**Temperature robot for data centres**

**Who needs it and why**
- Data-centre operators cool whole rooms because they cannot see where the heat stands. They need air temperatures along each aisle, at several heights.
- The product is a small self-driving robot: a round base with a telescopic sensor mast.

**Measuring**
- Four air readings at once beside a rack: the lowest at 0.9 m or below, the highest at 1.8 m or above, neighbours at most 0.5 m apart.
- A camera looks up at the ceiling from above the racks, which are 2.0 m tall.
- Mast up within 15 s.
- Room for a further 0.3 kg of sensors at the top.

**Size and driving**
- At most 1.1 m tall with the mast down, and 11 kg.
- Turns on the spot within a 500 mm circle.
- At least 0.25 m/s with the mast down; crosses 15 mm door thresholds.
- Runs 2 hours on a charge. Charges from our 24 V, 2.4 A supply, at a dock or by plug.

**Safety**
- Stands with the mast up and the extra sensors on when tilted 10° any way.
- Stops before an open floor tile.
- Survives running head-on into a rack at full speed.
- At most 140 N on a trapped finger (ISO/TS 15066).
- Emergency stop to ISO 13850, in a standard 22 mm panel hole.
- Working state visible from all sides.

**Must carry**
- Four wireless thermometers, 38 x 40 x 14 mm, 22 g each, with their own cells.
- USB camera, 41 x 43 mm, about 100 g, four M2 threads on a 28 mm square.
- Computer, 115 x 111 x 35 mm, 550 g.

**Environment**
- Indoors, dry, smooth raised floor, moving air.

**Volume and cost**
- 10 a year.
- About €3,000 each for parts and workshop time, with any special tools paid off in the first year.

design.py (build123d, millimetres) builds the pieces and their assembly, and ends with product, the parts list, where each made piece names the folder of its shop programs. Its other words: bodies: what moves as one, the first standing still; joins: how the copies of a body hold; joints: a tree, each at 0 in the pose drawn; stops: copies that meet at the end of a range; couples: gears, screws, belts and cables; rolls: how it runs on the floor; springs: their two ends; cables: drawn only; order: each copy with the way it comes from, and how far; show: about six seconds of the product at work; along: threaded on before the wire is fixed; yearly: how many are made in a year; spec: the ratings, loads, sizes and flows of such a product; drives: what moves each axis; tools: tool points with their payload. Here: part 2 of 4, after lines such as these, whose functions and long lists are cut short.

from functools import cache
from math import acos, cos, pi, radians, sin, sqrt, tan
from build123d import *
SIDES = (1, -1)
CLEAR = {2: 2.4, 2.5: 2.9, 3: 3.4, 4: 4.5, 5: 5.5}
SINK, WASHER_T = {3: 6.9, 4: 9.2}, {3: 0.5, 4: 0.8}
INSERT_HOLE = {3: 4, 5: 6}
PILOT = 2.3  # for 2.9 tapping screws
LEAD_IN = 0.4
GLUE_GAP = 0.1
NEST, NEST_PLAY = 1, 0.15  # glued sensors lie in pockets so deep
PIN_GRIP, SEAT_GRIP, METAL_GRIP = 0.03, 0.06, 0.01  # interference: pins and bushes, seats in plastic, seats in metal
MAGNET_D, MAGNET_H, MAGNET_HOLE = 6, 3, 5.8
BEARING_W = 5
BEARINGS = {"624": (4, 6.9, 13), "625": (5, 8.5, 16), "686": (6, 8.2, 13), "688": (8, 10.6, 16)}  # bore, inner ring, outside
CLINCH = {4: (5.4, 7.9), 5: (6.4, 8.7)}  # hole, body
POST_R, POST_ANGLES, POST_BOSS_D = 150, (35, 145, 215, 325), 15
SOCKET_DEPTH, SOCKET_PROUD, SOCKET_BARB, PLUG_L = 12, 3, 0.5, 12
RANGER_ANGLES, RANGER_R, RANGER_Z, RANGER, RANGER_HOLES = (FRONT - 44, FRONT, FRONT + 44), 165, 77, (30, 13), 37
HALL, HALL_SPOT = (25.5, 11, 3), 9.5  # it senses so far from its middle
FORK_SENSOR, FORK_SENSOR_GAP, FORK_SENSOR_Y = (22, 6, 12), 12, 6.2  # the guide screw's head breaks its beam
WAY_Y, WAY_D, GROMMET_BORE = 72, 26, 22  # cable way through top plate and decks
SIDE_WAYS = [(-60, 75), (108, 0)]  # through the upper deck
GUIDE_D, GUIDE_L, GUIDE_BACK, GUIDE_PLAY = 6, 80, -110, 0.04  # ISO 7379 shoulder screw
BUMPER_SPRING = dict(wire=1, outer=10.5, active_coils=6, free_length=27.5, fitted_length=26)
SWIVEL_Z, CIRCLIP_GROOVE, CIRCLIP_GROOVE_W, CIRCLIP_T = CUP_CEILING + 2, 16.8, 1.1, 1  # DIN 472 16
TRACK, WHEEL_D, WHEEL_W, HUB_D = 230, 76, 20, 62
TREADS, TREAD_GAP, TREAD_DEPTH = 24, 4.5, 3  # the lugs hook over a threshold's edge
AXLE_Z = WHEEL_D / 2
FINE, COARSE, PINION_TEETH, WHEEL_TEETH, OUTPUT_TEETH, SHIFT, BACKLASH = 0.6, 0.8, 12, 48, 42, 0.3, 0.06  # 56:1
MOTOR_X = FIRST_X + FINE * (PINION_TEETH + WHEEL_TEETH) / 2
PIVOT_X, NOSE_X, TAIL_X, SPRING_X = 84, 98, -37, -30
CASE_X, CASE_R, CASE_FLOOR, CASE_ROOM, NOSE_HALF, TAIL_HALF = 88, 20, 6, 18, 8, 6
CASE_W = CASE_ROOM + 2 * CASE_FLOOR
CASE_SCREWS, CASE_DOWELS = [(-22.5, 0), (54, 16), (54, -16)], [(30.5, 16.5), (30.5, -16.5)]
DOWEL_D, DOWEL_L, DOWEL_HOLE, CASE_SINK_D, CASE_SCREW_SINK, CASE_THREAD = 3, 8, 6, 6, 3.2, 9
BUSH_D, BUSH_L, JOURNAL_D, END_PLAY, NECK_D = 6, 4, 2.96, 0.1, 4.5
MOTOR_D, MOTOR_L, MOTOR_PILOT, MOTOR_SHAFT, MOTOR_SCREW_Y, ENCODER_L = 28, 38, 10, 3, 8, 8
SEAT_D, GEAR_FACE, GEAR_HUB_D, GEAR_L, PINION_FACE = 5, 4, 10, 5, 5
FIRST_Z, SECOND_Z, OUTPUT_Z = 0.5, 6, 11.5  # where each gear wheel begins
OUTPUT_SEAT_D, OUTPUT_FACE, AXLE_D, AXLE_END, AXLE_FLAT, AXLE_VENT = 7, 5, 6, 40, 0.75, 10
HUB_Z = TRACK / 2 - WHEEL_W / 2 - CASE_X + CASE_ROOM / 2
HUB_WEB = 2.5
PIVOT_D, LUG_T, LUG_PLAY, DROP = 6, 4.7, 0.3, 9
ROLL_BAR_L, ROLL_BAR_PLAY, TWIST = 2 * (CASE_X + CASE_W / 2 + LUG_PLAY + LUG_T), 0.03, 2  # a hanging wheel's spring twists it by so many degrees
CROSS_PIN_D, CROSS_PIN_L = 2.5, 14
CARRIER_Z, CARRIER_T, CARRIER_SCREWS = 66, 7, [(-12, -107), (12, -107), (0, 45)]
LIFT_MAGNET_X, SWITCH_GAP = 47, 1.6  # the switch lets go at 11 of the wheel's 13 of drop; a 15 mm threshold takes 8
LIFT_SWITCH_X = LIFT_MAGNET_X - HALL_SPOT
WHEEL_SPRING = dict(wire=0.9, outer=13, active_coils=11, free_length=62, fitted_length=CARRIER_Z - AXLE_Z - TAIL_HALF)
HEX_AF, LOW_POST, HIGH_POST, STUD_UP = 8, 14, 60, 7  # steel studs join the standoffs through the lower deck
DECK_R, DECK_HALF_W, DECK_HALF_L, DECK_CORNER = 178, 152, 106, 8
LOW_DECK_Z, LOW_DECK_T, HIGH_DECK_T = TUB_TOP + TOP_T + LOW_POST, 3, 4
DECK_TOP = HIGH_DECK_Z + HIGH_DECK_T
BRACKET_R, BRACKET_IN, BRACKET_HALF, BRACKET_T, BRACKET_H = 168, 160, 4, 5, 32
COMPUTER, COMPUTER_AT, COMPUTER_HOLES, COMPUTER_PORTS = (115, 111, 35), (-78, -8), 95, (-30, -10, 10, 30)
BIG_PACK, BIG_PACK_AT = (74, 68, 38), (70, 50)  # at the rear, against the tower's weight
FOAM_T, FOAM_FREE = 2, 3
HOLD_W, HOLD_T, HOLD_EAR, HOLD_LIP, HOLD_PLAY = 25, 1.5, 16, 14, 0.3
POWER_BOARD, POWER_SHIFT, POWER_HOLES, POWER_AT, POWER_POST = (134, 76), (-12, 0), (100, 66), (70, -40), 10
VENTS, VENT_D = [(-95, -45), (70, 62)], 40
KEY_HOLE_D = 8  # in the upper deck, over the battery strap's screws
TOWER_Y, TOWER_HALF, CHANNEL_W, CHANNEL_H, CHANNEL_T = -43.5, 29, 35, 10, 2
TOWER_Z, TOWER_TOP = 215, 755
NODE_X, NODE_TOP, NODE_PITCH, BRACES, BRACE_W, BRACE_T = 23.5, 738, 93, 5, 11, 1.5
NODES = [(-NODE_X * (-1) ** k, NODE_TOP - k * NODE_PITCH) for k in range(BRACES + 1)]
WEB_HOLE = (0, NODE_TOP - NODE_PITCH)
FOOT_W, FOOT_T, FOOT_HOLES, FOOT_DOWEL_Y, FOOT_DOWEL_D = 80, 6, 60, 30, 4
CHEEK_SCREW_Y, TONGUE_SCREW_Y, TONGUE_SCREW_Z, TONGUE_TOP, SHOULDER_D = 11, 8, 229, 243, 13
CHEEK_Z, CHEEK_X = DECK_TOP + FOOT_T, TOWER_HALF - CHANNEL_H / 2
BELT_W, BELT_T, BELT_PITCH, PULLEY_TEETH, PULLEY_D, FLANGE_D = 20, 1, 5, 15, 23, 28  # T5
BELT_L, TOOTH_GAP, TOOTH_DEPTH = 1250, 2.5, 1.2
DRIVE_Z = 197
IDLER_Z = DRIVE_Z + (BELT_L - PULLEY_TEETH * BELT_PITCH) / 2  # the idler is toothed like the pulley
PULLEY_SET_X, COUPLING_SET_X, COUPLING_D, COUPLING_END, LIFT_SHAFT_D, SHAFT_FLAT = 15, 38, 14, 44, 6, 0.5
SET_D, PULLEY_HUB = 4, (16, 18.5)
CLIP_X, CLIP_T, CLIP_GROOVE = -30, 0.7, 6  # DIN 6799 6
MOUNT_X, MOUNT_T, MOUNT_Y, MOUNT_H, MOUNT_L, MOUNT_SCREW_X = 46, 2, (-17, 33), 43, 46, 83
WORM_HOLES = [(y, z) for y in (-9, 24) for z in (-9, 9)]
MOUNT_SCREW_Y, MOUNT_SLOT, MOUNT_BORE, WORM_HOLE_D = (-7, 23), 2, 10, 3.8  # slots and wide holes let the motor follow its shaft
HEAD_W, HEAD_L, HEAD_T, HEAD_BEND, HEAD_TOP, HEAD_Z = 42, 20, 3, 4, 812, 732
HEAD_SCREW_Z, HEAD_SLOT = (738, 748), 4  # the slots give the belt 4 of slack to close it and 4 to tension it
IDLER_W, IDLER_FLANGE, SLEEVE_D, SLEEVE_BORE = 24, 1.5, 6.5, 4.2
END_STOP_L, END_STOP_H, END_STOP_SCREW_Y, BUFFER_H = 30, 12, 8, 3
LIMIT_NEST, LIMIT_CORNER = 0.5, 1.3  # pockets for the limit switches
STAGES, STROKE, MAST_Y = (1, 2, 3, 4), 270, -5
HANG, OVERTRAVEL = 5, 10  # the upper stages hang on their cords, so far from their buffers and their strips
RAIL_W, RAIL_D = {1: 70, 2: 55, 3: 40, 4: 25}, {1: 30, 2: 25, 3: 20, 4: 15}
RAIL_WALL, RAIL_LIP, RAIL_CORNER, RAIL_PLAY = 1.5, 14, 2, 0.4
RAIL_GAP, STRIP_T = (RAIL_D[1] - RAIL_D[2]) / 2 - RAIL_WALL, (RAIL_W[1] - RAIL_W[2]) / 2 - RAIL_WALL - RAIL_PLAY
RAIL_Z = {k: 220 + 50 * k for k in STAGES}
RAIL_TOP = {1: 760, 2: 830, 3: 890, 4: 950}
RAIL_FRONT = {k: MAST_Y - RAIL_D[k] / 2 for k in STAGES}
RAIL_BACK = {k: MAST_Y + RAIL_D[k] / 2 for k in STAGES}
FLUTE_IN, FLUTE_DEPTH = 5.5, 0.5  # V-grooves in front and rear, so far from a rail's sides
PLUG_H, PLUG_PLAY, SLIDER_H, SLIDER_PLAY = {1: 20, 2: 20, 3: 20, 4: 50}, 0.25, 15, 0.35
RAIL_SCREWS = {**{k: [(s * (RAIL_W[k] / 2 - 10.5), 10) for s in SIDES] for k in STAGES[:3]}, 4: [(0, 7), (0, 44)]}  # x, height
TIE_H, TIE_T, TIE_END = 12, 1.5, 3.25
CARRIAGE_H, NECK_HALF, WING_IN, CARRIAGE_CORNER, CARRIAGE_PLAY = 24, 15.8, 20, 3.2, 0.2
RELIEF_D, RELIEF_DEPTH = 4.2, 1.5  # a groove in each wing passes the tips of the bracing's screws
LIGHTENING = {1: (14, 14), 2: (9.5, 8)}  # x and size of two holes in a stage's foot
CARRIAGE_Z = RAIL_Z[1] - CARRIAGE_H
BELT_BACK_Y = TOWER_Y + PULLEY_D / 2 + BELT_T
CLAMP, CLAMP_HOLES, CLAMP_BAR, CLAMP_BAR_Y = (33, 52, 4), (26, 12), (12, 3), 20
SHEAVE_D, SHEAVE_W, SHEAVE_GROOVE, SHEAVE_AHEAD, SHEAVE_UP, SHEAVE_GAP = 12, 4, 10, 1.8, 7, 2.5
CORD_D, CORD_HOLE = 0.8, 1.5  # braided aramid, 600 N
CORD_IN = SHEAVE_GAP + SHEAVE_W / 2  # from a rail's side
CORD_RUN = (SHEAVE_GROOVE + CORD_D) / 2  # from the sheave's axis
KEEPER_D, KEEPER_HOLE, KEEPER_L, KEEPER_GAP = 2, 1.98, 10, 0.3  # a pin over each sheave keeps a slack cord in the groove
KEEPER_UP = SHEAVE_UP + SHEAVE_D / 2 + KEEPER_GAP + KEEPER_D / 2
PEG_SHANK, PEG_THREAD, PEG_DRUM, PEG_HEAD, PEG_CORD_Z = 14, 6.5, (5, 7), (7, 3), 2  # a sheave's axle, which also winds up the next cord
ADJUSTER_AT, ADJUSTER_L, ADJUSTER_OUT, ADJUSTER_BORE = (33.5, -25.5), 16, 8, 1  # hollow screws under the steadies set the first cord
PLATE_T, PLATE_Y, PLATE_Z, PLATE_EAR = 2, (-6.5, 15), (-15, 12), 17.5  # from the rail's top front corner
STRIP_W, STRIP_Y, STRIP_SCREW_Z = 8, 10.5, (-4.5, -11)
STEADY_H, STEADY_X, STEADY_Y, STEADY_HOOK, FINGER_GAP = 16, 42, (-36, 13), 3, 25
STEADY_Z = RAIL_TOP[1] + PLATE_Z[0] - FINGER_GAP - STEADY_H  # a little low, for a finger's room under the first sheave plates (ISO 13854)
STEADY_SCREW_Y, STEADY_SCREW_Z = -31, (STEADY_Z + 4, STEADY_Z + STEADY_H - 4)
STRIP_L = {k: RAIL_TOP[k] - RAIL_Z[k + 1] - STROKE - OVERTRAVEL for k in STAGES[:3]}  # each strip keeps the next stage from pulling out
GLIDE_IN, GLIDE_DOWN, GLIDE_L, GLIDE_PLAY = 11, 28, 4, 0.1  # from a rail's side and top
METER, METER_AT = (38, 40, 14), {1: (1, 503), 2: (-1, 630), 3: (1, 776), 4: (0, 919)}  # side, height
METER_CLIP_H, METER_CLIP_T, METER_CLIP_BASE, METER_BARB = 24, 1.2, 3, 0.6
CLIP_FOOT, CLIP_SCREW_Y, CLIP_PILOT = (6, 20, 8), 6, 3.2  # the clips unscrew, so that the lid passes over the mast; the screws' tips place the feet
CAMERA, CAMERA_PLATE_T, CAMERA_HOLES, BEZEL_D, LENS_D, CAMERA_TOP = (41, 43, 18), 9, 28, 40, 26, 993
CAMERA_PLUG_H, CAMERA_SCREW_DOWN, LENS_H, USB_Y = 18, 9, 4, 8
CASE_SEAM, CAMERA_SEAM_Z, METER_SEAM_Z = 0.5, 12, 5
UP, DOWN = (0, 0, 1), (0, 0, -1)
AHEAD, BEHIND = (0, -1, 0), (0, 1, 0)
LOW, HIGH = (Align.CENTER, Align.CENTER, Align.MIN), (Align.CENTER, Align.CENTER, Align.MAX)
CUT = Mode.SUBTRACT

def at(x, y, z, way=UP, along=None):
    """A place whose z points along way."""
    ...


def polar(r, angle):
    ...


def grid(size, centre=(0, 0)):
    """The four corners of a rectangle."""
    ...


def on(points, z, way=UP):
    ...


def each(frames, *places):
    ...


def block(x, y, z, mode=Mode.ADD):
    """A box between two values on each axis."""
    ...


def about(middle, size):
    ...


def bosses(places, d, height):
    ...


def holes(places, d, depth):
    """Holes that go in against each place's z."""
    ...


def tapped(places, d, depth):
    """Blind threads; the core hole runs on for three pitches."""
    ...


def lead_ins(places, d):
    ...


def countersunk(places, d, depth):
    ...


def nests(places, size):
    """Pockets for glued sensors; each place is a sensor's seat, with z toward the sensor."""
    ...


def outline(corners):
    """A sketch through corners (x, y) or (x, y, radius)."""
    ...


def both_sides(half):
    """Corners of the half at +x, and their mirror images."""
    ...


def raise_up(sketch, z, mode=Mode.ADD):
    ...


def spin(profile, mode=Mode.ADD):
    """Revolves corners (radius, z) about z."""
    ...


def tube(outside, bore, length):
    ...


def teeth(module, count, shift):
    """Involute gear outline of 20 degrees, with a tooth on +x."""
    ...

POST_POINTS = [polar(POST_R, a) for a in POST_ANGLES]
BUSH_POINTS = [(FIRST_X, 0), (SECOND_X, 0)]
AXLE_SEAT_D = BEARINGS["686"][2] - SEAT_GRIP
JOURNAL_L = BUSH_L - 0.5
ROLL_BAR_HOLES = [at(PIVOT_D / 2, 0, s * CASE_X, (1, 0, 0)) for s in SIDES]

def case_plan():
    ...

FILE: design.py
def make_gear_lid():
    with BuildPart() as lid:
        raise_up(case_plan(), (0, CASE_FLOOR))
        holes([at(0, 0, 0, DOWN)], AXLE_SEAT_D, BEARING_W)
        lead_ins([at(0, 0, 0, DOWN)], AXLE_SEAT_D)
        holes([at(0, 0, 0, DOWN)], AXLE_VENT, CASE_FLOOR)
        holes(on(BUSH_POINTS, 0, DOWN), BUSH_D - PIN_GRIP, BUSH_L)
        holes([at(PIVOT_X, 0, 0, DOWN)], PIVOT_D + 0.1, CASE_FLOOR)
        holes(on(CASE_DOWELS, 0, DOWN), DOWEL_D + 0.1, CASE_FLOOR)
        holes(on(CASE_SCREWS, CASE_FLOOR), CLEAR[3], CASE_FLOOR)
        holes(on(CASE_SCREWS, CASE_FLOOR), CASE_SINK_D, CASE_SCREW_SINK)
    return lid.part


def tip_r(module, count, shift):
    return module * (count / 2 + 1 + shift)


def pinion_profile(module, seat_z, face):
    """A pinion shaft's blank: journals at both ends, the wheel's seat, and the pinion next to it."""
    low, high, r, tip, pinion_z = END_PLAY, CASE_ROOM - END_PLAY, JOURNAL_D / 2, tip_r(module, PINION_TEETH, SHIFT), seat_z + GEAR_L
    seat = (SEAT_D + SEAT_GRIP) / 2
    return [(r - 0.3, low - JOURNAL_L), (r, low - JOURNAL_L + 0.3), (r, low), (NECK_D / 2, low), (NECK_D / 2, seat_z), (seat, seat_z + 0.5), (seat, pinion_z),
            (tip, pinion_z), (tip, pinion_z + face), (NECK_D / 2, pinion_z + face), (NECK_D / 2, high), (r, high), (r, high + JOURNAL_L - 0.3), (r - 0.3, high + JOURNAL_L)]


PINIONS = {"first": (FINE, FIRST_Z, PINION_FACE), "second": (COARSE, SECOND_Z, PINION_FACE + 1)}  # module, seat, face


def solid(profile):
    """Closes a turned profile along the axis."""
    return [(0, profile[0][1]), *profile, (0, profile[-1][1])]


def pinion_shaft(module, seat_z, face):
    z = (seat_z + GEAR_L, seat_z + GEAR_L + face)
    with BuildPart() as shaft:
        spin(solid(pinion_profile(module, seat_z, face)))
        block(about(0, 20), about(0, 20), z, CUT)
        raise_up(teeth(module, PINION_TEETH, SHIFT), z)
    return shaft.part


def make_first_pinion():
    return pinion_shaft(*PINIONS["first"])


def make_second_pinion():
    return pinion_shaft(*PINIONS["second"])


MOTOR_PINION_BORE = MOTOR_SHAFT - 0.05


def make_motor_pinion():
    with BuildPart() as pinion:
        raise_up(teeth(FINE, PINION_TEETH, SHIFT), (0, PINION_FACE))
        holes([at(0, 0, PINION_FACE)], MOTOR_PINION_BORE, PINION_FACE)
    return pinion.part


def make_gear_wheel():
    with BuildPart() as gear:
        raise_up(teeth(FINE, WHEEL_TEETH, -SHIFT), (0, GEAR_FACE))
        bosses([at(0, 0, 0)], GEAR_HUB_D, GEAR_L)
        holes([at(0, 0, GEAR_L)], SEAT_D, GEAR_L)
    return gear.part


def make_output_gear():
    with BuildPart() as gear:
        raise_up(teeth(COARSE, OUTPUT_TEETH, -SHIFT), (0, OUTPUT_FACE))
        holes([at(0, 0, OUTPUT_FACE)], OUTPUT_SEAT_D, OUTPUT_FACE)
    return gear.part


AXLE_PROFILE = [(AXLE_D / 2 - LEAD_IN, -BEARING_W), (AXLE_D / 2, -BEARING_W + LEAD_IN), (AXLE_D / 2, 0), (OUTPUT_SEAT_D / 2 - 0.1, 0), (OUTPUT_SEAT_D / 2 - 0.1, OUTPUT_Z),
                (OUTPUT_SEAT_D / 2 + 0.02, OUTPUT_Z + 0.5), (OUTPUT_SEAT_D / 2 + 0.02, OUTPUT_Z + OUTPUT_FACE), (4, OUTPUT_Z + OUTPUT_FACE), (4, CASE_ROOM),
                (AXLE_D / 2, CASE_ROOM), (AXLE_D / 2, AXLE_END - LEAD_IN), (AXLE_D / 2 - LEAD_IN, AXLE_END)]
AXLE_THREAD, FLAT_START = 7, HUB_Z - 1


def make_wheel_axle():
    with BuildPart() as axle:
        spin(solid(AXLE_PROFILE))
        for s in SIDES:
            flat = (s * (AXLE_D / 2 - AXLE_FLAT), s * AXLE_D)
            block(flat, about(0, AXLE_D), (FLAT_START, AXLE_END), CUT)
            block(about(0, AXLE_D), flat, (FLAT_START, AXLE_END), CUT)
        tapped([at(0, 0, AXLE_END)], 3, AXLE_THREAD)
    return axle.part


def make_wheel_hub():
    bore, square, rim, nave = AXLE_END - HUB_Z, AXLE_D - 2 * AXLE_FLAT + 0.2, HUB_D / 2 - 3, 8
    with BuildPart() as hub:
        spin([(0, 0), (nave, 0), (nave, WHEEL_W - 3), (rim, WHEEL_W - 3), (rim, 0), (HUB_D / 2 - 1, 0), (HUB_D / 2, 1), (HUB_D / 2, WHEEL_W), (0, WHEEL_W)])
        with PolarLocations((rim + nave) / 2, 6):
            Box(rim - nave + 2, 2, WHEEL_W, align=LOW)
        with BuildSketch():
            Circle(AXLE_D / 2 + 0.1)
            Rectangle(square, square, mode=Mode.INTERSECT)
        extrude(amount=bore, mode=CUT)
        holes([at(0, 0, WHEEL_W)], CLEAR[3], WHEEL_W)
        holes([at(0, 0, WHEEL_W)], 8, WHEEL_W - bore - HUB_WEB)
    return hub.part


def make_tyre():
    with BuildPart() as tyre:
        with BuildSketch():
            Circle(WHEEL_D / 2)
            Circle((HUB_D + GLUE_GAP) / 2, mode=CUT)
            with PolarLocations(WHEEL_D / 2, TREADS, 180 / TREADS):
                RectangleRounded(2 * TREAD_DEPTH, TREAD_GAP, 1, mode=CUT)
        extrude(amount=WHEEL_W)
    return tyre.part


def make_anti_roll_bar():
    with BuildPart() as bar:
        Cylinder(PIVOT_D / 2, ROLL_BAR_L)
        chamfer(bar.edges().filter_by(GeomType.CIRCLE), LEAD_IN)
        holes(ROLL_BAR_HOLES, CROSS_PIN_D, PIVOT_D)
    return bar.part


def make_wheel_carrier():
    """Its origin lies on the axle, in the gear case's middle plane."""
    roof, gap = CARRIER_Z - AXLE_Z, CASE_W / 2 + LUG_PLAY
    top, wide, switch_seat = roof + CARRIER_T, 2 * (gap + LUG_T), CASE_R + SWITCH_GAP + HALL[2]
    down_stop = (NOSE_X - PIVOT_X - 3) * sin(radians(DROP)) + (NOSE_HALF - 3) * cos(radians(DROP)) + 3
    with BuildPart() as carrier:
        raise_up(outline(both_sides([(wide / 2, CARRIER_SCREWS[0][1] - 5, 4), (wide / 2, -MOTOR_X), (CASE_W / 2, -MOTOR_X + 10), (CASE_W / 2, CARRIER_SCREWS[2][1] + 5, 8)])), (roof, top))
        with BuildSketch(Plane.YZ):
            with Locations((-PIVOT_X, 0)):
                Circle(NOSE_HALF)
            Polygon((-PIVOT_X + NOSE_HALF, 0), (-PIVOT_X + NOSE_HALF, roof), (-NOSE_X - 2, roof), (-NOSE_X - 2, down_stop), (-PIVOT_X - NOSE_HALF, 0), align=None)
        extrude(amount=wide / 2, both=True)
        block(about(0, 2 * gap), (-NOSE_X + 7, 0), (-CASE_R, roof), CUT)
        block(about(0, 2 * gap), (-NOSE_X - 2, 0), (-CASE_R, down_stop), CUT)
        holes([at(wide / 2, -PIVOT_X, 0, (1, 0, 0))], PIVOT_D + 0.2, wide)
        # Up stop, seat of the lift switch, and the spring's spigot
        block(about(0, CASE_W - 8), (-9, -1), (CASE_R, roof))
        block(about(0, HALL[1] + 4), about(-LIFT_SWITCH_X, HALL[0] + 4), (switch_seat - NEST, roof))
        nests([at(0, -LIFT_SWITCH_X, switch_seat, DOWN, AHEAD)], HALL)
        bosses([at(0, -SPRING_X, roof, DOWN)], WHEEL_SPRING["outer"] - 3, 6)
        holes(on(CARRIER_SCREWS, top), CLEAR[3], CARRIER_T)
    return carrier.part


# Decks

FOOT_POINTS = grid((FOOT_HOLES, FOOT_HOLES))
FOOT_DOWELS = [(0, s * FOOT_DOWEL_Y) for s in SIDES]
CHEEK_POINTS = grid((2 * CHEEK_X, 2 * CHEEK_SCREW_Y))
BRACKET_POINTS = [polar(BRACKET_R, a) for a in POST_ANGLES]
MOUNT_POINTS = [(MOUNT_SCREW_X, TOWER_Y + y) for y in MOUNT_SCREW_Y]
COMPUTER_POINTS = [(COMPUTER_AT[0] + s * COMPUTER_HOLES / 2, COMPUTER_AT[1]) for s in SIDES]
HOLD_HALF, HOLD_LIP_Y, HOLD_H = BIG_PACK[0] / 2 + HOLD_PLAY, BIG_PACK[1] / 2 + HOLD_PLAY, BIG_PACK[2] + FOAM_T
HOLD_SCREW_X = HOLD_HALF + HOLD_T + HOLD_EAR - 5
HOLD_POINTS = [(BIG_PACK_AT[0] + s * HOLD_SCREW_X, BIG_PACK_AT[1]) for s in SIDES]
POWER_POINTS = grid(POWER_HOLES, POWER_AT)
STANDOFF_D = 4.2
POST_THREAD = 9


def under_tower(points):
    return [(x, TOWER_Y + y) for x, y in points]


def deck_plan():
    with BuildSketch() as plan:
        Circle(DECK_R)
        Rectangle(2 * DECK_HALF_W, 2 * DECK_HALF_L, mode=Mode.INTERSECT)
        fillet([v for v in plan.vertices() if abs(v.Y) > 1], DECK_CORNER)
        with Locations(*POST_POINTS):
            Circle(CLEAR[4] / 2, mode=CUT)
        with Locations((0, WAY_Y)):
            Circle(WAY_D / 2, mode=CUT)
    return plan.sketch


def make_lower_deck():
    with BuildPart() as deck:
        raise_up(deck_plan(), (0, LOW_DECK_T))
        holes(on(COMPUTER_POINTS, LOW_DECK_T), CLEAR[3], LOW_DECK_T)
        holes(on(HOLD_POINTS, LOW_DECK_T), CLINCH[4][0], LOW_DECK_T)
        holes(on(POWER_POINTS, LOW_DECK_T), STANDOFF_D, LOW_DECK_T)
    return deck.part


def make_upper_deck():
    with BuildPart() as deck:
        raise_up(deck_plan(), (0, HIGH_DECK_T))
        holes(on(under_tower(FOOT_POINTS), HIGH_DECK_T), CLINCH[5][0], HIGH_DECK_T)
        holes(on(under_tower(FOOT_DOWELS), HIGH_DECK_T), FOOT_DOWEL_D + 0.1, HIGH_DECK_T)
        holes(on(BRACKET_POINTS + MOUNT_POINTS, HIGH_DECK_T), CLINCH[4][0], HIGH_DECK_T)
        holes(on(VENTS, HIGH_DECK_T), VENT_D, HIGH_DECK_T)
        holes(on(HOLD_POINTS, HIGH_DECK_T), KEY_HOLE_D, HIGH_DECK_T)
        holes(on(SIDE_WAYS, HIGH_DECK_T), WAY_D, HIGH_DECK_T)
    return deck.part


def hexagon(across):
    with BuildSketch() as sketch:
        RegularPolygon(across / 2, 6, major_radius=False)
    return sketch.sketch


def make_short_standoff():
    with BuildPart() as post:
        raise_up(hexagon(HEX_AF), (0, LOW_POST))
        holes([at(0, 0, LOW_POST)], 4, LOW_POST)
    return post.part


def make_long_standoff():
    with BuildPart() as post:
        raise_up(hexagon(HEX_AF), (0, HIGH_POST))
        tapped([at(0, 0, HIGH_POST), at(0, 0, 0, DOWN)], 4, POST_THREAD)
    return post.part


def make_battery_strap():
    inner, outer, end = HOLD_T, 2 * HOLD_T, HOLD_HALF + HOLD_T + HOLD_EAR
    section = both_sides([(HOLD_HALF, HOLD_H, inner), (HOLD_HALF, 0, outer), (end, 0), (end, HOLD_T), (HOLD_HALF + HOLD_T, HOLD_T, inner), (HOLD_HALF + HOLD_T, HOLD_H + HOLD_T, outer)])
    cross = both_sides([(HOLD_LIP_Y, HOLD_H, inner), (HOLD_LIP_Y, HOLD_H - HOLD_LIP), (HOLD_LIP_Y + HOLD_T, HOLD_H - HOLD_LIP), (HOLD_LIP_Y + HOLD_T, HOLD_H + HOLD_T, outer)])
    with BuildPart() as strap:
        extrude(Plane.XZ * outline(section), HOLD_W / 2, both=True)
        extrude(Plane.YZ * outline(cross), HOLD_W / 2, both=True)
        holes(on([(s * HOLD_SCREW_X, 0) for s in SIDES], HOLD_T), CLEAR[4], HOLD_T)
    return strap.part


# Tower and lift drive. Foot, cheeks, rails and head have their origins on the tower's centre line.

def make_mast_foot():
    with BuildPart() as foot:
        with BuildSketch():
            RectangleRounded(FOOT_W, FOOT_W, 6)
        extrude(amount=FOOT_T)
        holes(on(FOOT_POINTS, FOOT_T), CLEAR[5], FOOT_T)
        holes(on(FOOT_DOWELS, FOOT_T), FOOT_DOWEL_D - PIN_GRIP, FOOT_T)
        countersunk(on(CHEEK_POINTS, 0, DOWN), 4, FOOT_T)
    return foot.part


TONGUE_HALF = CHANNEL_W / 2 - CHANNEL_T - 0.1
WEB_IN = TOWER_HALF - CHANNEL_T
FLANGE_TIP = TOWER_HALF - CHANNEL_H
CHEEK_THREAD, CHEEK_SEAT_D = 11, BEARINGS["688"][2] - METAL_GRIP


def cheek_plan():
    """As wide as the inside of the rail, which stands on the cheek's step."""
    return outline(both_sides([(TONGUE_HALF, CHEEK_Z), (TONGUE_HALF, TONGUE_TOP, 2)]))


def make_cheek():
    face = (1, 0, 0)
    with BuildPart() as cheek:
        extrude(Plane.YZ.offset(FLANGE_TIP) * cheek_plan(), CHANNEL_H, dir=face)
        block((WEB_IN, TOWER_HALF), about(0, CHANNEL_W), (TOWER_Z, TONGUE_TOP), CUT)
        holes([at(TOWER_HALF, 0, DRIVE_Z, face)], CHEEK_SEAT_D, BEARING_W)
        lead_ins([at(TOWER_HALF, 0, DRIVE_Z, face)], CHEEK_SEAT_D)
        holes([at(TOWER_HALF, 0, DRIVE_Z, face)], SHOULDER_D, CHANNEL_H)
        holes([at(WEB_IN, s * TONGUE_SCREW_Y, TONGUE_SCREW_Z, face) for s in SIDES], 4, CHANNEL_H)
        tapped(on([(CHEEK_X, s * CHEEK_SCREW_Y) for s in SIDES], CHEEK_Z, DOWN), 4, CHEEK_THREAD)
    return cheek.part


END_STOP_Z = RAIL_Z[1] + STROKE + BUFFER_H
END_STOP_SCREWS = [(s * END_STOP_SCREW_Y, END_STOP_Z + END_STOP_H / 2) for s in SIDES]
TONGUE_SCREWS = [(s * TONGUE_SCREW_Y, TONGUE_SCREW_Z) for s in SIDES]
STEADY_SCREWS = [(STEADY_SCREW_Y - TOWER_Y, z) for z in STEADY_SCREW_Z]
LIMIT_Z = [CARRIAGE_Z + CARRIAGE_H / 2 - HALL_SPOT + lift for lift in (0, STROKE)]


def rail_nodes(side):
    """Each rail's front flange is tapped at every pitch of the bracing."""
    return [at(side * NODE_X, -CHANNEL_W / 2, z, AHEAD) for _, z in NODES]


def limit_pocket(z):
    """On the left rail's web."""
    with BuildSketch(Plane.YZ.offset(TOWER_HALF)) as pocket:
        with Locations((0, z)):
            RectangleRounded(HALL[1] + 2 * NEST_PLAY, HALL[0] + 2 * NEST_PLAY, LIMIT_CORNER)
    return pocket.sketch


def tower_rail(side):
    web = lambda points: [at(side * TOWER_HALF, y, z, (side, 0, 0)) for y, z in points]
    with BuildPart() as rail:
        block((side * FLANGE_TIP, side * TOWER_HALF), about(0, CHANNEL_W), (TOWER_Z, TOWER_TOP))
        block((0, side * WEB_IN), about(0, CHANNEL_W - 2 * CHANNEL_T), (TOWER_Z, TOWER_TOP), CUT)
        holes(rail_nodes(side), 3, CHANNEL_T)
        holes(web(TONGUE_SCREWS), CLEAR[4], CHANNEL_T)
        holes(web([*END_STOP_SCREWS, WEB_HOLE, *STEADY_SCREWS]), CLEAR[3], CHANNEL_T)
        with BuildSketch(Plane.YZ.offset(side * TOWER_HALF)):
            with Locations(*[(0, z) for z in HEAD_SCREW_Z]):
                SlotCenterToCenter(HEAD_SLOT, CLEAR[3], rotation=90)
        extrude(amount=-side * CHANNEL_T, mode=CUT)
        if side > 0:
            for z in LIMIT_Z:
                extrude(limit_pocket(z), -LIMIT_NEST, mode=CUT)
    return rail.part


def make_left_tower_rail():
    return tower_rail(1)


def make_right_tower_rail():
    return tower_rail(-1)


def link(span, width, thickness, end, hole=CLEAR[3]):
    """A flat strip with a hole near each end."""
    with BuildPart() as strip:
        with BuildSketch():
            RectangleRounded(span + 2 * end, width, min(end, width / 2) - 1)
        extrude(amount=thickness)
        holes(on([(s * span / 2, 0) for s in SIDES], thickness), hole, thickness)
    return strip.part


def make_brace():
    return link(sqrt(NODE_PITCH**2 + (2 * NODE_X) ** 2), BRACE_W, BRACE_T, BRACE_W / 2)


def make_cross_bar():
    return link(2 * NODE_X, BRACE_W + 3, BRACE_T, BRACE_W / 2)


def make_end_stop():
    with BuildPart() as stop:
        block((FLANGE_TIP, WEB_IN), about(0, END_STOP_L), (END_STOP_Z, END_STOP_Z + END_STOP_H))
        holes([at(WEB_IN, y, z, (1, 0, 0)) for y, z in END_STOP_SCREWS], 3, CHANNEL_H)
    return stop.part


SHAFT_R = BEARINGS["688"][0] / 2
SHAFT_START, COUPLING_DEPTH = CLIP_X - 2.5, 11
SHAFT_PROFILE = [(SHAFT_R - LEAD_IN, SHAFT_START), (SHAFT_R, SHAFT_START + LEAD_IN), (SHAFT_R, TOWER_HALF), (SHAFT_R + 1, TOWER_HALF), (SHAFT_R + 1, TOWER_HALF + 1),
                 (COUPLING_D / 2, TOWER_HALF + 1), (COUPLING_D / 2, COUPLING_END - LEAD_IN), (COUPLING_D / 2 - LEAD_IN, COUPLING_END)]
SHAFT_FLAT_L, CLIP_GROOVE_W = 6, 0.8


def make_drive_shaft():
    with BuildPart() as shaft:
        spin(solid(SHAFT_PROFILE))
        spin([(CLIP_GROOVE / 2, CLIP_X), (SHAFT_R, CLIP_X), (SHAFT_R, CLIP_X + CLIP_GROOVE_W), (CLIP_GROOVE / 2, CLIP_X + CLIP_GROOVE_W)], CUT)
        block((SHAFT_R - SHAFT_FLAT, SHAFT_R), about(0, 2 * SHAFT_R), about(PULLEY_SET_X, SHAFT_FLAT_L), CUT)
        holes([at(0, 0, COUPLING_END)], LIFT_SHAFT_D, COUPLING_DEPTH)
        holes([at(COUPLING_D / 2, 0, COUPLING_SET_X, (1, 0, 0))], SET_D, COUPLING_D / 2)
    return shaft.part


def make_motor_bracket():
    """Its origin lies on the deck, under the shaft, at the upright's inner face."""
    section = [(0, MOUNT_H), (0, 0, 2 * MOUNT_T), (MOUNT_L, 0), (MOUNT_L, MOUNT_T), (MOUNT_T, MOUNT_T, MOUNT_T), (MOUNT_T, MOUNT_H)]
    with BuildPart() as bracket:
        extrude(Pos(0, MOUNT_Y[0], 0) * (Plane.XZ * outline(section)), MOUNT_Y[1] - MOUNT_Y[0], dir=BEHIND)
        holes([at(MOUNT_T, y, DRIVE_Z - DECK_TOP + z, (1, 0, 0)) for y, z in WORM_HOLES], WORM_HOLE_D, MOUNT_T)
        holes([at(MOUNT_T, 0, DRIVE_Z - DECK_TOP, (1, 0, 0))], MOUNT_BORE, MOUNT_T)
        with BuildSketch():
            with Locations(*[(MOUNT_SCREW_X - MOUNT_X, y) for y in MOUNT_SCREW_Y]):
                SlotCenterToCenter(MOUNT_SLOT, CLEAR[4], rotation=90)
        extrude(amount=MOUNT_T, mode=CUT)
    return bracket.part

def make_belt_head():
    half = HEAD_W / 2
    section = [(half, HEAD_Z), *both_sides([(half, HEAD_TOP, HEAD_BEND + HEAD_T)]), (-half, HEAD_Z), (HEAD_T - half, HEAD_Z),
               *both_sides([(half - HEAD_T, HEAD_TOP - HEAD_T, HEAD_BEND)])[::-1], (half - HEAD_T, HEAD_Z)]
    with BuildPart() as head:
        extrude(Plane.XZ * outline(section), HEAD_L / 2, both=True)
        holes([at(half, 0, IDLER_Z, (1, 0, 0))], CLEAR[4], HEAD_W)
        holes([at(half, 0, z, (1, 0, 0)) for z in HEAD_SCREW_Z], 3, HEAD_W)
    return head.part


def make_head_spacer():
    return link(HEAD_SCREW_Z[1] - HEAD_SCREW_Z[0], 14, WEB_IN - HEAD_W / 2, 6)


IDLER_BORE = BEARINGS["624"][2] + 0.03  # for retaining compound
SLEEVE_L = {"inner": IDLER_W - 2 * BEARING_W, "outer": (HEAD_W - IDLER_W) / 2 - HEAD_T}


def make_inner_sleeve():
    return tube(SLEEVE_D, SLEEVE_BORE, SLEEVE_L["inner"])


def make_outer_sleeve():
    return tube(SLEEVE_D, SLEEVE_BORE, SLEEVE_L["outer"])


CLAMP_GROOVES, CLAMP_GROOVE_W, CLAMP_GROOVE_DEPTH, CLAMP_LANE = 10, TOOTH_GAP, TOOTH_DEPTH, BELT_W + 0.5
CLAMP_BAR_POINTS = grid((CLAMP_HOLES[0], 2 * CLAMP_BAR_Y))


def make_belt_clamp():
    """Both ends of the belt lie in the lane on top, each with five teeth in the cross grooves."""
    with BuildPart() as clamp:
        Box(*CLAMP, align=LOW)
        block(about(0, CLAMP_LANE), about(0, CLAMP[1]), (CLAMP[2] - BELT_T, CLAMP[2]), CUT)
        with BuildSketch(Plane.XY.offset(CLAMP[2])):
            with GridLocations(0, BELT_PITCH, 1, CLAMP_GROOVES):
                SlotOverall(CLAMP_LANE, CLAMP_GROOVE_W)
        extrude(amount=-BELT_T - CLAMP_GROOVE_DEPTH, mode=CUT)
        holes(on(grid(CLAMP_HOLES) + CLAMP_BAR_POINTS, CLAMP[2]), CLEAR[3], CLAMP[2])
    return clamp.part


def make_clamp_bar():
    return link(CLAMP_HOLES[0], *CLAMP_BAR, (CLAMP[0] - CLAMP_HOLES[0]) / 2, hole=3)


# Mast. Rails and feet have their origins on the mast's centre line, at the rail's lower end.

def slot_half(k):
    """Half the width of the slot in a rail's rear, through which the next stages' screws and thermometer feet pass."""
    return RAIL_W[k] / 2 - RAIL_LIP


def flutes(k):
    return [s * (RAIL_W[k] / 2 - FLUTE_IN) for s in SIDES]


def strip_screws(k):
    """(y, z) of the screws through a rail's sides."""
    length = RAIL_TOP[k] - RAIL_Z[k]
    return [(0, length - CAMERA_SCREW_DOWN)] if k == STAGES[-1] else [(STRIP_Y - RAIL_D[k] / 2, length + z) for z in STRIP_SCREW_Z]


def glide_holes(k):
    """Tapped holes in the front and the lips of a rail that guides another."""
    z = RAIL_TOP[k] - RAIL_Z[k] - GLIDE_DOWN
    return [at(s * (RAIL_W[k] / 2 - GLIDE_IN), way[1] * RAIL_D[k] / 2, z, way) for way in (AHEAD, BEHIND) for s in SIDES if k < STAGES[-1]]


CLIP_POINTS = [(0, s * CLIP_SCREW_Y) for s in SIDES]


def clip_seat(k):
    """On a rail's lip; z points away from it, and y up."""
    side, z = METER_AT[k]
    return at(side * (slot_half(k) + CLIP_FOOT[0] / 2), RAIL_D[k] / 2, z - RAIL_Z[k], BEHIND, (-1, 0, 0))


def clip_holes(k):
    return each([clip_seat(k)], *on(CLIP_POINTS, 0))


def stage_rail(k):
    length = RAIL_TOP[k] - RAIL_Z[k]
    with BuildPart() as rail:
        with BuildSketch():
            RectangleRounded(RAIL_W[k], RAIL_D[k], RAIL_CORNER)
            RectangleRounded(RAIL_W[k] - 2 * RAIL_WALL, RAIL_D[k] - 2 * RAIL_WALL, RAIL_CORNER - RAIL_WALL, mode=CUT)
            with Locations(*[(x, s * RAIL_D[k] / 2) for x in flutes(k) for s in SIDES]):
                RegularPolygon(FLUTE_DEPTH, 4, mode=CUT)
        extrude(amount=length)
        holes([at(x, RAIL_D[k] / 2, z, BEHIND) for x, z in RAIL_SCREWS[k]], CLEAR[3], RAIL_WALL)
        holes([at(s * RAIL_W[k] / 2, y, z, (s, 0, 0)) for s in SIDES for y, z in strip_screws(k)], CLEAR[3], RAIL_WALL)
        holes(clip_holes(k), CLIP_PILOT, RAIL_WALL)
        if k < STAGES[-1]:
            block(about(0, 2 * slot_half(k)), (0, RAIL_D[k]), (0, length), CUT)
            holes(glide_holes(k), 3, RAIL_WALL)
    return rail.part


def make_first_rail():
    return stage_rail(1)


def make_second_rail():
    return stage_rail(2)


def make_third_rail():
    return stage_rail(3)


def make_fourth_rail():
    return stage_rail(4)


def inside_rail(k, play):
    """A plan that fits the inside of a rail."""
    with BuildSketch() as plan:
        RectangleRounded(RAIL_W[k] - 2 * (RAIL_WALL + play), RAIL_D[k] - 2 * (RAIL_WALL + play), 1)
    return plan.sketch


def cord_holes(k):
    """The cord goes down through the foot of stage k at one side and up at the other, so that both sides pull alike."""
    return [(s * (RAIL_W[k - 1] / 2 - CORD_IN), CORD_RUN - SHEAVE_AHEAD - RAIL_D[k - 1] / 2) for s in SIDES]


def plug_back(k):
    return RAIL_D[k] / 2 - RAIL_WALL


def plug_plan(k):
    """It lies against the rail's rear wall, to which it is screwed."""
    return Pos(0, PLUG_PLAY) * inside_rail(k, PLUG_PLAY)


BUFFER_THREAD = 7


def lightening(k):
    return [(s * LIGHTENING[k][0], 0) for s in SIDES]


def plug(k):
    """The part of a foot that is screwed into its rail; the next stage's buffer stands on it."""
    raise_up(plug_plan(k), (0, PLUG_H[k]))
    holes([at(x, plug_back(k), z, BEHIND) for x, z in RAIL_SCREWS[k]], 3, 2 * plug_back(k))
    if k < STAGES[-1]:
        tapped([at(0, 0, PLUG_H[k])], 3, BUFFER_THREAD)
    if k in LIGHTENING:
        holes(on(lightening(k), PLUG_H[k]), LIGHTENING[k][1], PLUG_H[k] + CARRIAGE_H)


def stage_foot(k):
    with BuildPart() as foot:
        raise_up(inside_rail(k - 1, SLIDER_PLAY), (-SLIDER_H, 0))
        plug(k)
        holes(on(cord_holes(k), 0), CORD_HOLE, SLIDER_H)
    return foot.part


def make_second_foot():
    return stage_foot(2)


def make_third_foot():
    return stage_foot(3)


def make_fourth_foot():
    return stage_foot(4)


CLAMP_FACE_Y, WING_X = BELT_BACK_Y - MAST_Y, WEB_IN - CARRIAGE_PLAY
WING_Y = about(TOWER_Y - MAST_Y, CHANNEL_W - 2 * (CHANNEL_T + CARRIAGE_PLAY))
CLAMP_POINTS = grid(CLAMP_HOLES, (0, -CARRIAGE_H / 2))
CLAMP_THREAD = 9
RELIEFS = [(s * NODE_X, WING_Y[0] + RELIEF_DEPTH - RELIEF_D / 2) for s in SIDES]


def carriage_plan():
    w, d, r = RAIL_W[1] / 2, RAIL_D[1] / 2, CARRIAGE_CORNER
    return outline(both_sides([(WING_IN, CLAMP_FACE_Y, r), (WING_IN, WING_Y[0], 0.4), (WING_X, WING_Y[0], 0.4), (WING_X, WING_Y[1], 1),
                               (NECK_HALF, WING_Y[1], r), (NECK_HALF, -d, r), (w, -d, RAIL_CORNER), (w, d, RAIL_CORNER)]))


def make_carriage():
    with BuildPart() as carriage:
        raise_up(carriage_plan(), (-CARRIAGE_H, 0))
        holes(on(RELIEFS, 0), RELIEF_D, CARRIAGE_H)
        plug(1)
        tapped([at(x, CLAMP_FACE_Y, z, AHEAD) for x, z in CLAMP_POINTS], 3, CLAMP_THREAD)
        holes([at(WING_X, TOWER_Y - MAST_Y, -CARRIAGE_H / 2, (1, 0, 0))], MAGNET_HOLE, MAGNET_H)
    return carriage.part


def steady_plan():
    side, front, back = RAIL_W[1] / 2 + RAIL_PLAY, RAIL_FRONT[1] - RAIL_PLAY, RAIL_BACK[1] + RAIL_PLAY
    hook = RAIL_W[1] / 2 - STEADY_HOOK
    return outline([(TOWER_HALF, STEADY_Y[0]), (STEADY_X, STEADY_Y[0], 1), (STEADY_X, STEADY_Y[1], 4), (hook, STEADY_Y[1]), (hook, back),
                    (side, back, 2.2), (side, front, 2.2), (TOWER_HALF, front)])


def make_mast_steady():
    with BuildPart() as steady:
        raise_up(steady_plan(), about(0, STEADY_H))
        holes([at(STEADY_X, STEADY_SCREW_Y, z - STEADY_Z - STEADY_H / 2, (1, 0, 0)) for z in STEADY_SCREW_Z], CLEAR[3], STEADY_X)
        holes([at(*ADJUSTER_AT, STEADY_H / 2)], 3, STEADY_H)
    return steady.part


STRIP_POINTS = [(-z, 0) for z in STRIP_SCREW_Z]


def guide_strip(k):
    """Its x runs down from the rail's top."""
    with BuildPart() as strip:
        block((0, STRIP_L[k]), about(0, STRIP_W), (0, STRIP_T))
        holes(on(STRIP_POINTS, STRIP_T), INSERT_HOLE[3], STRIP_T)
    return strip.part


def make_first_strip():
    return guide_strip(1)


def make_second_strip():
    return guide_strip(2)


def make_third_strip():
    return guide_strip(3)


SHEAVE_AXIS, KEEPER_AT = (-SHEAVE_AHEAD, SHEAVE_UP), (-SHEAVE_AHEAD, KEEPER_UP)
SPACER_D, SPACER_BORE = 5, 3.2


def make_sheave_plate():
    with BuildPart() as plate:
        raise_up(outline([(PLATE_Y[0], 0, 2), (2, PLATE_Z[0], 2), (PLATE_Y[1], PLATE_Z[0], 2), (PLATE_Y[1], PLATE_Z[1], 2),
                          (6, PLATE_Z[1], 2), (1, PLATE_EAR, 3), (PLATE_Y[0], PLATE_EAR, 4)]), (0, PLATE_T))
        holes(on([(STRIP_Y, z) for z in STRIP_SCREW_Z], PLATE_T), CLEAR[3], PLATE_T)
        holes(on([SHEAVE_AXIS], PLATE_T), SPACER_BORE, PLATE_T)
        holes(on([KEEPER_AT], PLATE_T), KEEPER_HOLE, PLATE_T)
    return plate.part


def make_sheave_spacer():
    return tube(SPACER_D, SPACER_BORE, SHEAVE_GAP)


PEG_END = PEG_DRUM[1] + PEG_HEAD[1]
PEG_TIP = [(1.15, -PEG_SHANK), (1.5, 0.35 - PEG_SHANK)]
PEG_SEAT = [(1.5, PEG_THREAD - PEG_SHANK), (JOURNAL_D / 2, PEG_THREAD - PEG_SHANK + 0.5), (JOURNAL_D / 2, 0)]  # for the sheave
PEG_BODY = [(PEG_DRUM[0] / 2, 0), (PEG_DRUM[0] / 2, PEG_DRUM[1]), (PEG_HEAD[0] / 2, PEG_DRUM[1]), (PEG_HEAD[0] / 2, PEG_END)]
PEG_HOLES = [at(PEG_HEAD[0] / 2, 0, z, (1, 0, 0)) for z in (PEG_CORD_Z, PEG_END - PEG_HEAD[1] / 2)]


def make_cord_peg():
    """The cord is knotted through the drum and wound on by a pin in the head; the sheave's nut then clamps the peg."""
    with BuildPart() as peg:
        spin(solid(PEG_TIP + PEG_SEAT + PEG_BODY))
        holes(PEG_HOLES, CORD_HOLE, PEG_HEAD[0])
    return peg.part


def make_wide_tie():
    return link(2 * RAIL_SCREWS[2][0][0], TIE_H, TIE_T, TIE_END)


def make_narrow_tie():
    return link(2 * RAIL_SCREWS[3][0][0], TIE_H, TIE_T, TIE_END)


METER_Z = CLIP_FOOT[2] + METER_CLIP_BASE
BARB_Z = METER_Z + 10


def make_clip_foot():
    """Its origin lies on the rail, from which z points away; y is up."""
    with BuildPart() as foot:
        Box(*CLIP_FOOT, align=LOW)
        holes(on(CLIP_POINTS, CLIP_FOOT[2]), 3, CLIP_FOOT[2])
    return foot.part


def make_thermometer_clip():
    """Its origin is that of its foot."""
    inner = METER[0] / 2 + 0.2
    outer = inner + METER_CLIP_T
    section = both_sides([(outer, CLIP_FOOT[2], 1), (outer, BARB_Z + 2), (inner + 0.4, BARB_Z + 2),
                          (inner - 0.2 - METER_BARB, BARB_Z + 0.4), (inner - 0.2 - METER_BARB, BARB_Z), (inner, BARB_Z), (inner, METER_Z)])
    with BuildPart() as clip:
        extrude(Plane.XZ * outline(section), METER_CLIP_H / 2, both=True)
        countersunk(on(CLIP_POINTS, METER_Z), 3, METER_CLIP_BASE)
    return clip.part


CAMERA_POINTS = grid((CAMERA_HOLES, CAMERA_HOLES))
CAMERA_SINK = 4


def make_camera_plate():
    with BuildPart() as plate:
        with BuildSketch():
            RectangleRounded(*CAMERA[:2], 3)
        extrude(amount=CAMERA_PLATE_T)
        chamfer(plate.edges().group_by(Axis.Z)[0], 1.5)
        raise_up(inside_rail(4, PLUG_PLAY), (-CAMERA_PLUG_H, 0))
        chamfer(plate.edges().group_by(Axis.Z)[0], 0.6)
        holes([at(RAIL_W[4] / 2, 0, -CAMERA_SCREW_DOWN, (1, 0, 0))], PILOT, RAIL_W[4])
        holes(on(CAMERA_POINTS, CAMERA_PLATE_T), CLEAR[2], CAMERA_PLATE_T)
        holes(on(CAMERA_POINTS, 0, DOWN), 4.4, CAMERA_SINK)
    return plate.part


def make_camera_washer():
    with BuildPart() as washer:
        with BuildSketch():
            RectangleRounded(RAIL_D[4] - 2 * RAIL_CORNER, 2 * CAMERA_SCREW_DOWN - 1, 1.5)
        extrude(amount=TIE_T)
        holes([at(0, 0, TIE_T)], CLEAR[3], TIE_T)
    return washer.part


def coil(spring):
    return tube(spring["outer"], spring["outer"] - 2 * spring["wire"], spring["fitted_length"])


def make_wheel_spring():
    return coil(WHEEL_SPRING)


def make_bumper_spring():
    return coil(BUMPER_SPRING)


# Standard parts

def hex_socket(top, across, depth):
    raise_up(hexagon(across), (top - depth, top), CUT)


def shank(d, length):
    return [(0, -length), (0.38 * d, -length), (d / 2, 0.12 * d - length)]


@cache
def cap_screw(d, length):
    head, key = {2: (3.8, 1.5), 2.5: (4.5, 2), 3: (5.5, 2.5), 4: (7, 3), 5: (8.5, 4)}[d]
    with BuildPart() as screw:
        spin([*shank(d, length), (d / 2, 0), (head / 2, 0), (head / 2, 0.9 * d), (head / 2 - 0.1 * d, d), (0, d)])
        hex_socket(d, key, 0.55 * d)
    return screw.part


@cache
def button_screw(d, length):
    head, key = {3: (5.7, 2), 4: (7.6, 2.5)}[d]
    with BuildPart() as screw:
        spin([*shank(d, length), (d / 2, 0), (head / 2, 0), (head / 2, 0.08 * d), (0.42 * head, 0.3 * d), (0.45 * d, 0.55 * d), (0, 0.55 * d)])
        hex_socket(0.55 * d, key, 0.33 * d)
    return screw.part


@cache
def sunk_screw(d, length):
    with BuildPart() as screw:
        spin([*shank(d, length), (d / 2, -0.62 * d), (1.12 * d, 0), (0, 0)])
        hex_socket(0, {3: 2, 4: 2.5}[d], 0.45 * d)
    return screw.part


@cache
def tapping_screw(length):
    with BuildPart() as screw:
        spin([(0, -length), (0.3, -length), (1.45, 2.3 - length), (1.45, 0), (2.75, 0), (2.75, 1.4), (1.8, 2.4), (0, 2.4)])
        block(about(0, 3), about(0, 0.7), (1.1, 2.4), CUT)
        block(about(0, 0.7), about(0, 3), (1.1, 2.4), CUT)
    return screw.part


@cache
def set_screw(d, length):
    with BuildPart() as screw:
        spin([*shank(d, length), (d / 2, 0), (0, 0)])
        hex_socket(0, d / 2, d / 2)
    return screw.part


@cache
def nut(d, across, height, collar=0):
    with BuildPart() as part:
        raise_up(hexagon(across), (0, height))
        if collar:
            bosses([at(0, 0, height)], across - 0.4, collar)
        holes([at(0, 0, height + collar)], d, height + collar)
    return part.part


@cache
def washer(d):
    return tube(*{3: (7, 3.2), 4: (9, 4.3)}[d], WASHER_T[d])


@cache
def pin(d, length, bevel):
    with BuildPart() as part:
        Cylinder(d / 2, length, align=LOW)
        chamfer(part.edges().filter_by(GeomType.CIRCLE), bevel)
    return part.part


@cache
def insert(d, length):
    with BuildPart() as part:
        spin([(d / 2, 0), (d / 2 + 0.5, 0), (d / 2 + 0.5, -length), (d / 2, -length)])
    return part.part


@cache
def clinch_nut(d):
    hole, body = CLINCH[d]
    with BuildPart() as part:
        spin([(d / 2, -0.9), (hole / 2, -0.9), (hole / 2, 0), (body / 2, 0), (body / 2, 2), (d / 2, 2)])
    return part.part


@cache
def inner_ring(size):
    return tube(BEARINGS[size][1], BEARINGS[size][0], BEARING_W)


@cache
def outer_ring(size):
    return tube(BEARINGS[size][2], BEARINGS[size][1] + 0.4, BEARING_W)


def make_cord_adjuster():
    with BuildPart() as screw:
        add(cap_screw(3, ADJUSTER_L))
        holes([at(0, 0, 3)], ADJUSTER_BORE, ADJUSTER_L + 3)
    return screw.part


def make_rubber_foot():
    with BuildPart() as foot:
        spin(solid([(3.35, -BUFFER_H), (4, 0)]))
    return foot.part


def make_shaft_clip():
    with BuildPart() as clip:
        add(tube(12, CLIP_GROOVE, CLIP_T))
        block((1.5, 6), about(0, 5.2), (0, CLIP_T), CUT)
    return clip.part


def make_circlip():
    with BuildPart() as clip:
        add(tube(CIRCLIP_GROOVE, CIRCLIP_GROOVE - 4, CIRCLIP_T))
        block((0, CIRCLIP_GROOVE), about(0, 4), (0, CIRCLIP_T), CUT)
    return clip.part


def make_guide_screw():
    r = (GUIDE_D - GUIDE_PLAY) / 2
    with BuildPart() as screw:
        spin(solid([(2.5, -GUIDE_L - 9.5), (2.5, -GUIDE_L), (r, -GUIDE_L), (r, 0), (5, 0), (5, 4.5)]))
        hex_socket(4.5, 3, 2.5)
    return screw.part



def slab(size, corner):
    with BuildPart() as part:
        with BuildSketch():
            RectangleRounded(*size[:2], corner)
        extrude(amount=size[2])
    return part.part


def case_seam(size, corner, z):
    """The groove between the two halves of a case."""
    with BuildSketch() as groove:
        Rectangle(*size[:2])
        RectangleRounded(size[0] - 2 * CASE_SEAM, size[1] - 2 * CASE_SEAM, corner - CASE_SEAM, mode=CUT)
    raise_up(groove.sketch, about(z, CASE_SEAM), CUT)


MOTOR_THREAD = 4.5


def make_wheel_motor():
    with BuildPart() as motor:
        spin([(MOTOR_SHAFT / 2 + 0.05, 2), (MOTOR_PILOT / 2 - 0.05, 2), (MOTOR_PILOT / 2 - 0.05, 0), (MOTOR_D / 2, 0, 1), (MOTOR_D / 2, -MOTOR_L), (MOTOR_D / 2 - 1, -MOTOR_L),
              (MOTOR_D / 2 - 1, -MOTOR_L - ENCODER_L, 1), (0, -MOTOR_L - ENCODER_L), (0, -MOTOR_L), (MOTOR_SHAFT / 2 + 0.05, -MOTOR_L)])
        holes(on([(0, s * MOTOR_SCREW_Y) for s in SIDES], 0), 2.5, MOTOR_THREAD)
    return motor.part


def make_wheel_motor_shaft():
    with BuildPart() as shaft:
        spin(solid([(MOTOR_SHAFT / 2, 0.1 - MOTOR_L), (MOTOR_SHAFT / 2, CASE_FLOOR + PINION_FACE), (MOTOR_SHAFT / 2 - 0.3, CASE_FLOOR + PINION_FACE + 0.3)]))
    return shaft.part


WORM_X, WORM_BOX, WORM_CAN = MOUNT_X + MOUNT_T, (46, 32, 22), (24.4, 31, 10)


def make_lift_motor():
    """Its x runs from the output shaft toward the motor, its z along the shaft."""
    back = WORM_BOX[0] - 15
    with BuildPart() as motor:
        with BuildSketch():
            with Locations((back - WORM_BOX[0] / 2, 0)):
                RectangleRounded(*WORM_BOX[:2], 3)
        extrude(amount=-WORM_BOX[2])
        bosses([at(back, 0, -12.5, (1, 0, 0))], WORM_CAN[0], WORM_CAN[1])
        bosses([at(back + WORM_CAN[1], 0, -12.5, (1, 0, 0))], WORM_CAN[0] - 3, WORM_CAN[2])
        holes([at(0, 0, 0)], LIFT_SHAFT_D + 0.1, 18)
        holes(on(WORM_HOLES, 0), 3, 6)
    return motor.part


def make_lift_motor_shaft():
    tip = WORM_X - 14
    with BuildPart() as shaft:
        bosses([at(0, 0, tip)], LIFT_SHAFT_D - 0.02, 14 + 17.9)
        block((LIFT_SHAFT_D / 2 - SHAFT_FLAT, LIFT_SHAFT_D), about(0, LIFT_SHAFT_D), (tip, tip + 11), CUT)
    return shaft.part


def tooth_gaps(lane):
    with PolarLocations(PULLEY_D / 2, PULLEY_TEETH):
        Box(2 * TOOTH_DEPTH, TOOTH_GAP, 2 * lane, mode=CUT)


def make_idler():
    half, lane = IDLER_W / 2, IDLER_W / 2 - IDLER_FLANGE
    with BuildPart() as idler:
        spin(solid([(FLANGE_D / 2, -half), (FLANGE_D / 2, -lane), (PULLEY_D / 2, -lane), (PULLEY_D / 2, lane), (FLANGE_D / 2, lane), (FLANGE_D / 2, half)]))
        tooth_gaps(lane)
        holes([at(0, 0, half)], IDLER_BORE, IDLER_W)
        lead_ins([at(0, 0, half), at(0, 0, -half, DOWN)], IDLER_BORE)
    return idler.part


def make_drive_pulley():
    lane, hub = BELT_W / 2 + 0.5, PULLEY_HUB[0] / 2
    with BuildPart() as pulley:
        spin([(SHAFT_R, -lane - 1), (FLANGE_D / 2, -lane - 1), (FLANGE_D / 2, -lane), (PULLEY_D / 2, -lane), (PULLEY_D / 2, lane), (FLANGE_D / 2, lane),
              (FLANGE_D / 2, lane + 1), (hub, lane + 1), (hub, PULLEY_HUB[1]), (SHAFT_R, PULLEY_HUB[1])])
        tooth_gaps(lane)
        holes([at(hub, 0, PULLEY_SET_X, (1, 0, 0))], SET_D, hub)
    return pulley.part


def make_belt():
    with BuildPart() as belt:
        with BuildSketch(Plane.YZ):
            with Locations((0, (DRIVE_Z + IDLER_Z) / 2)):
                SlotCenterToCenter(IDLER_Z - DRIVE_Z, PULLEY_D + 2 * BELT_T, rotation=90)
                SlotCenterToCenter(IDLER_Z - DRIVE_Z, PULLEY_D, rotation=90, mode=CUT)
        extrude(amount=BELT_W / 2, both=True)
    return belt.part


def make_sheave():
    r, w = SHEAVE_D / 2, SHEAVE_W
    with BuildPart() as sheave:
        spin([(3.1, 0), (r, 0), (r, 0.7), (SHEAVE_GROOVE / 2 - 0.15, w / 2), (r, w - 0.7), (r, w), (3.1, w)])
    return sheave.part


STAGE_BUFFER_H = RAIL_Z[2] - RAIL_Z[1] - PLUG_H[1] - SLIDER_H - HANG


def make_stage_buffer():
    with BuildPart() as buffer:
        spin(solid([(1.5, -6), (1.5, 0), (5, 0), (5, STAGE_BUFFER_H, 1)]))
    return buffer.part


def grommet(sheet):
    with BuildPart() as part:
        spin([(GROMMET_BORE / 2, -1.5), (WAY_D / 2 + 1, -1.5), (WAY_D / 2 + 1, 0), (WAY_D / 2, 0), (WAY_D / 2, sheet), (WAY_D / 2 + 1, sheet),
              (WAY_D / 2 + 1, sheet + 1.5), (GROMMET_BORE / 2, sheet + 1.5)])
    return part.part


def make_computer():
    with BuildPart() as computer:
        add(slab(COMPUTER, 10))
        holes(on([(s * COMPUTER_HOLES / 2, 0) for s in SIDES], 0, DOWN), 3, 6)
        with Locations(*[(x, COMPUTER[1] / 2, 12) for x in COMPUTER_PORTS]):
            Box(13, 4, 6, mode=CUT)
        with Locations(*[(x, COMPUTER[1] / 2, 27) for x in range(-40, 41, 8)]):
            Box(5, 2, 8, mode=CUT)
    return computer.part


def eared_sensor(lenses):
    with BuildPart() as sensor:
        block(about(0, RANGER[0]), about(0, RANGER[1]), (-5, 5))
        block(about(0, RANGER_HOLES + 7), about(0, 7), (-1.5, 0))
        bosses(on([(x, 0) for x in lenses], 5), 8, 5)
        holes(on([(s * RANGER_HOLES / 2, 0) for s in SIDES], 0), 3.2, 1.5)
    return sensor.part


def make_range_sensor():
    return eared_sensor((10, -10))


def make_docking_receiver():
    return eared_sensor((0,))


def make_bump_sensor():
    with BuildPart() as sensor:
        Box(*FORK_SENSOR, align=LOW)
        block(about(0, FORK_SENSOR_GAP), about(0, FORK_SENSOR[1]), (3, FORK_SENSOR[2]), CUT)
    return sensor.part


def socket(size, panel, depth=SOCKET_DEPTH, proud=SOCKET_PROUD):
    """A panel socket: its flange lies on the seat, its body passes through the cut-out, and two barbs catch behind the panel."""
    w, h, face_w, face_h = size[-4:]
    with BuildPart() as part:
        block(about(0, w), about(0, h), (-depth, proud))
        block(about(0, face_w), about(0, face_h), (0, 1))
        extrude(Plane.XZ * outline(both_sides([(w / 2, -panel - 3), (w / 2 + SOCKET_BARB, -panel)])), h / 4, both=True)
        block(about(0, w - 3), about(0, h - 3), (proud - 5, proud), CUT)
    return part.part


def lead_plug(size, length=PLUG_L, proud=SOCKET_PROUD):
    """The plug of such a socket, with the same origin."""
    w, h = size[-4:-2]
    with BuildPart() as part:
        block(about(0, w), about(0, h), (proud, proud + length))
        fillet(part.edges().filter_by(Axis.Z), 1)
        block(about(0, w - 3 + PIN_GRIP), about(0, h - 3 + PIN_GRIP), (proud - 4.5, proud))
    return part.part
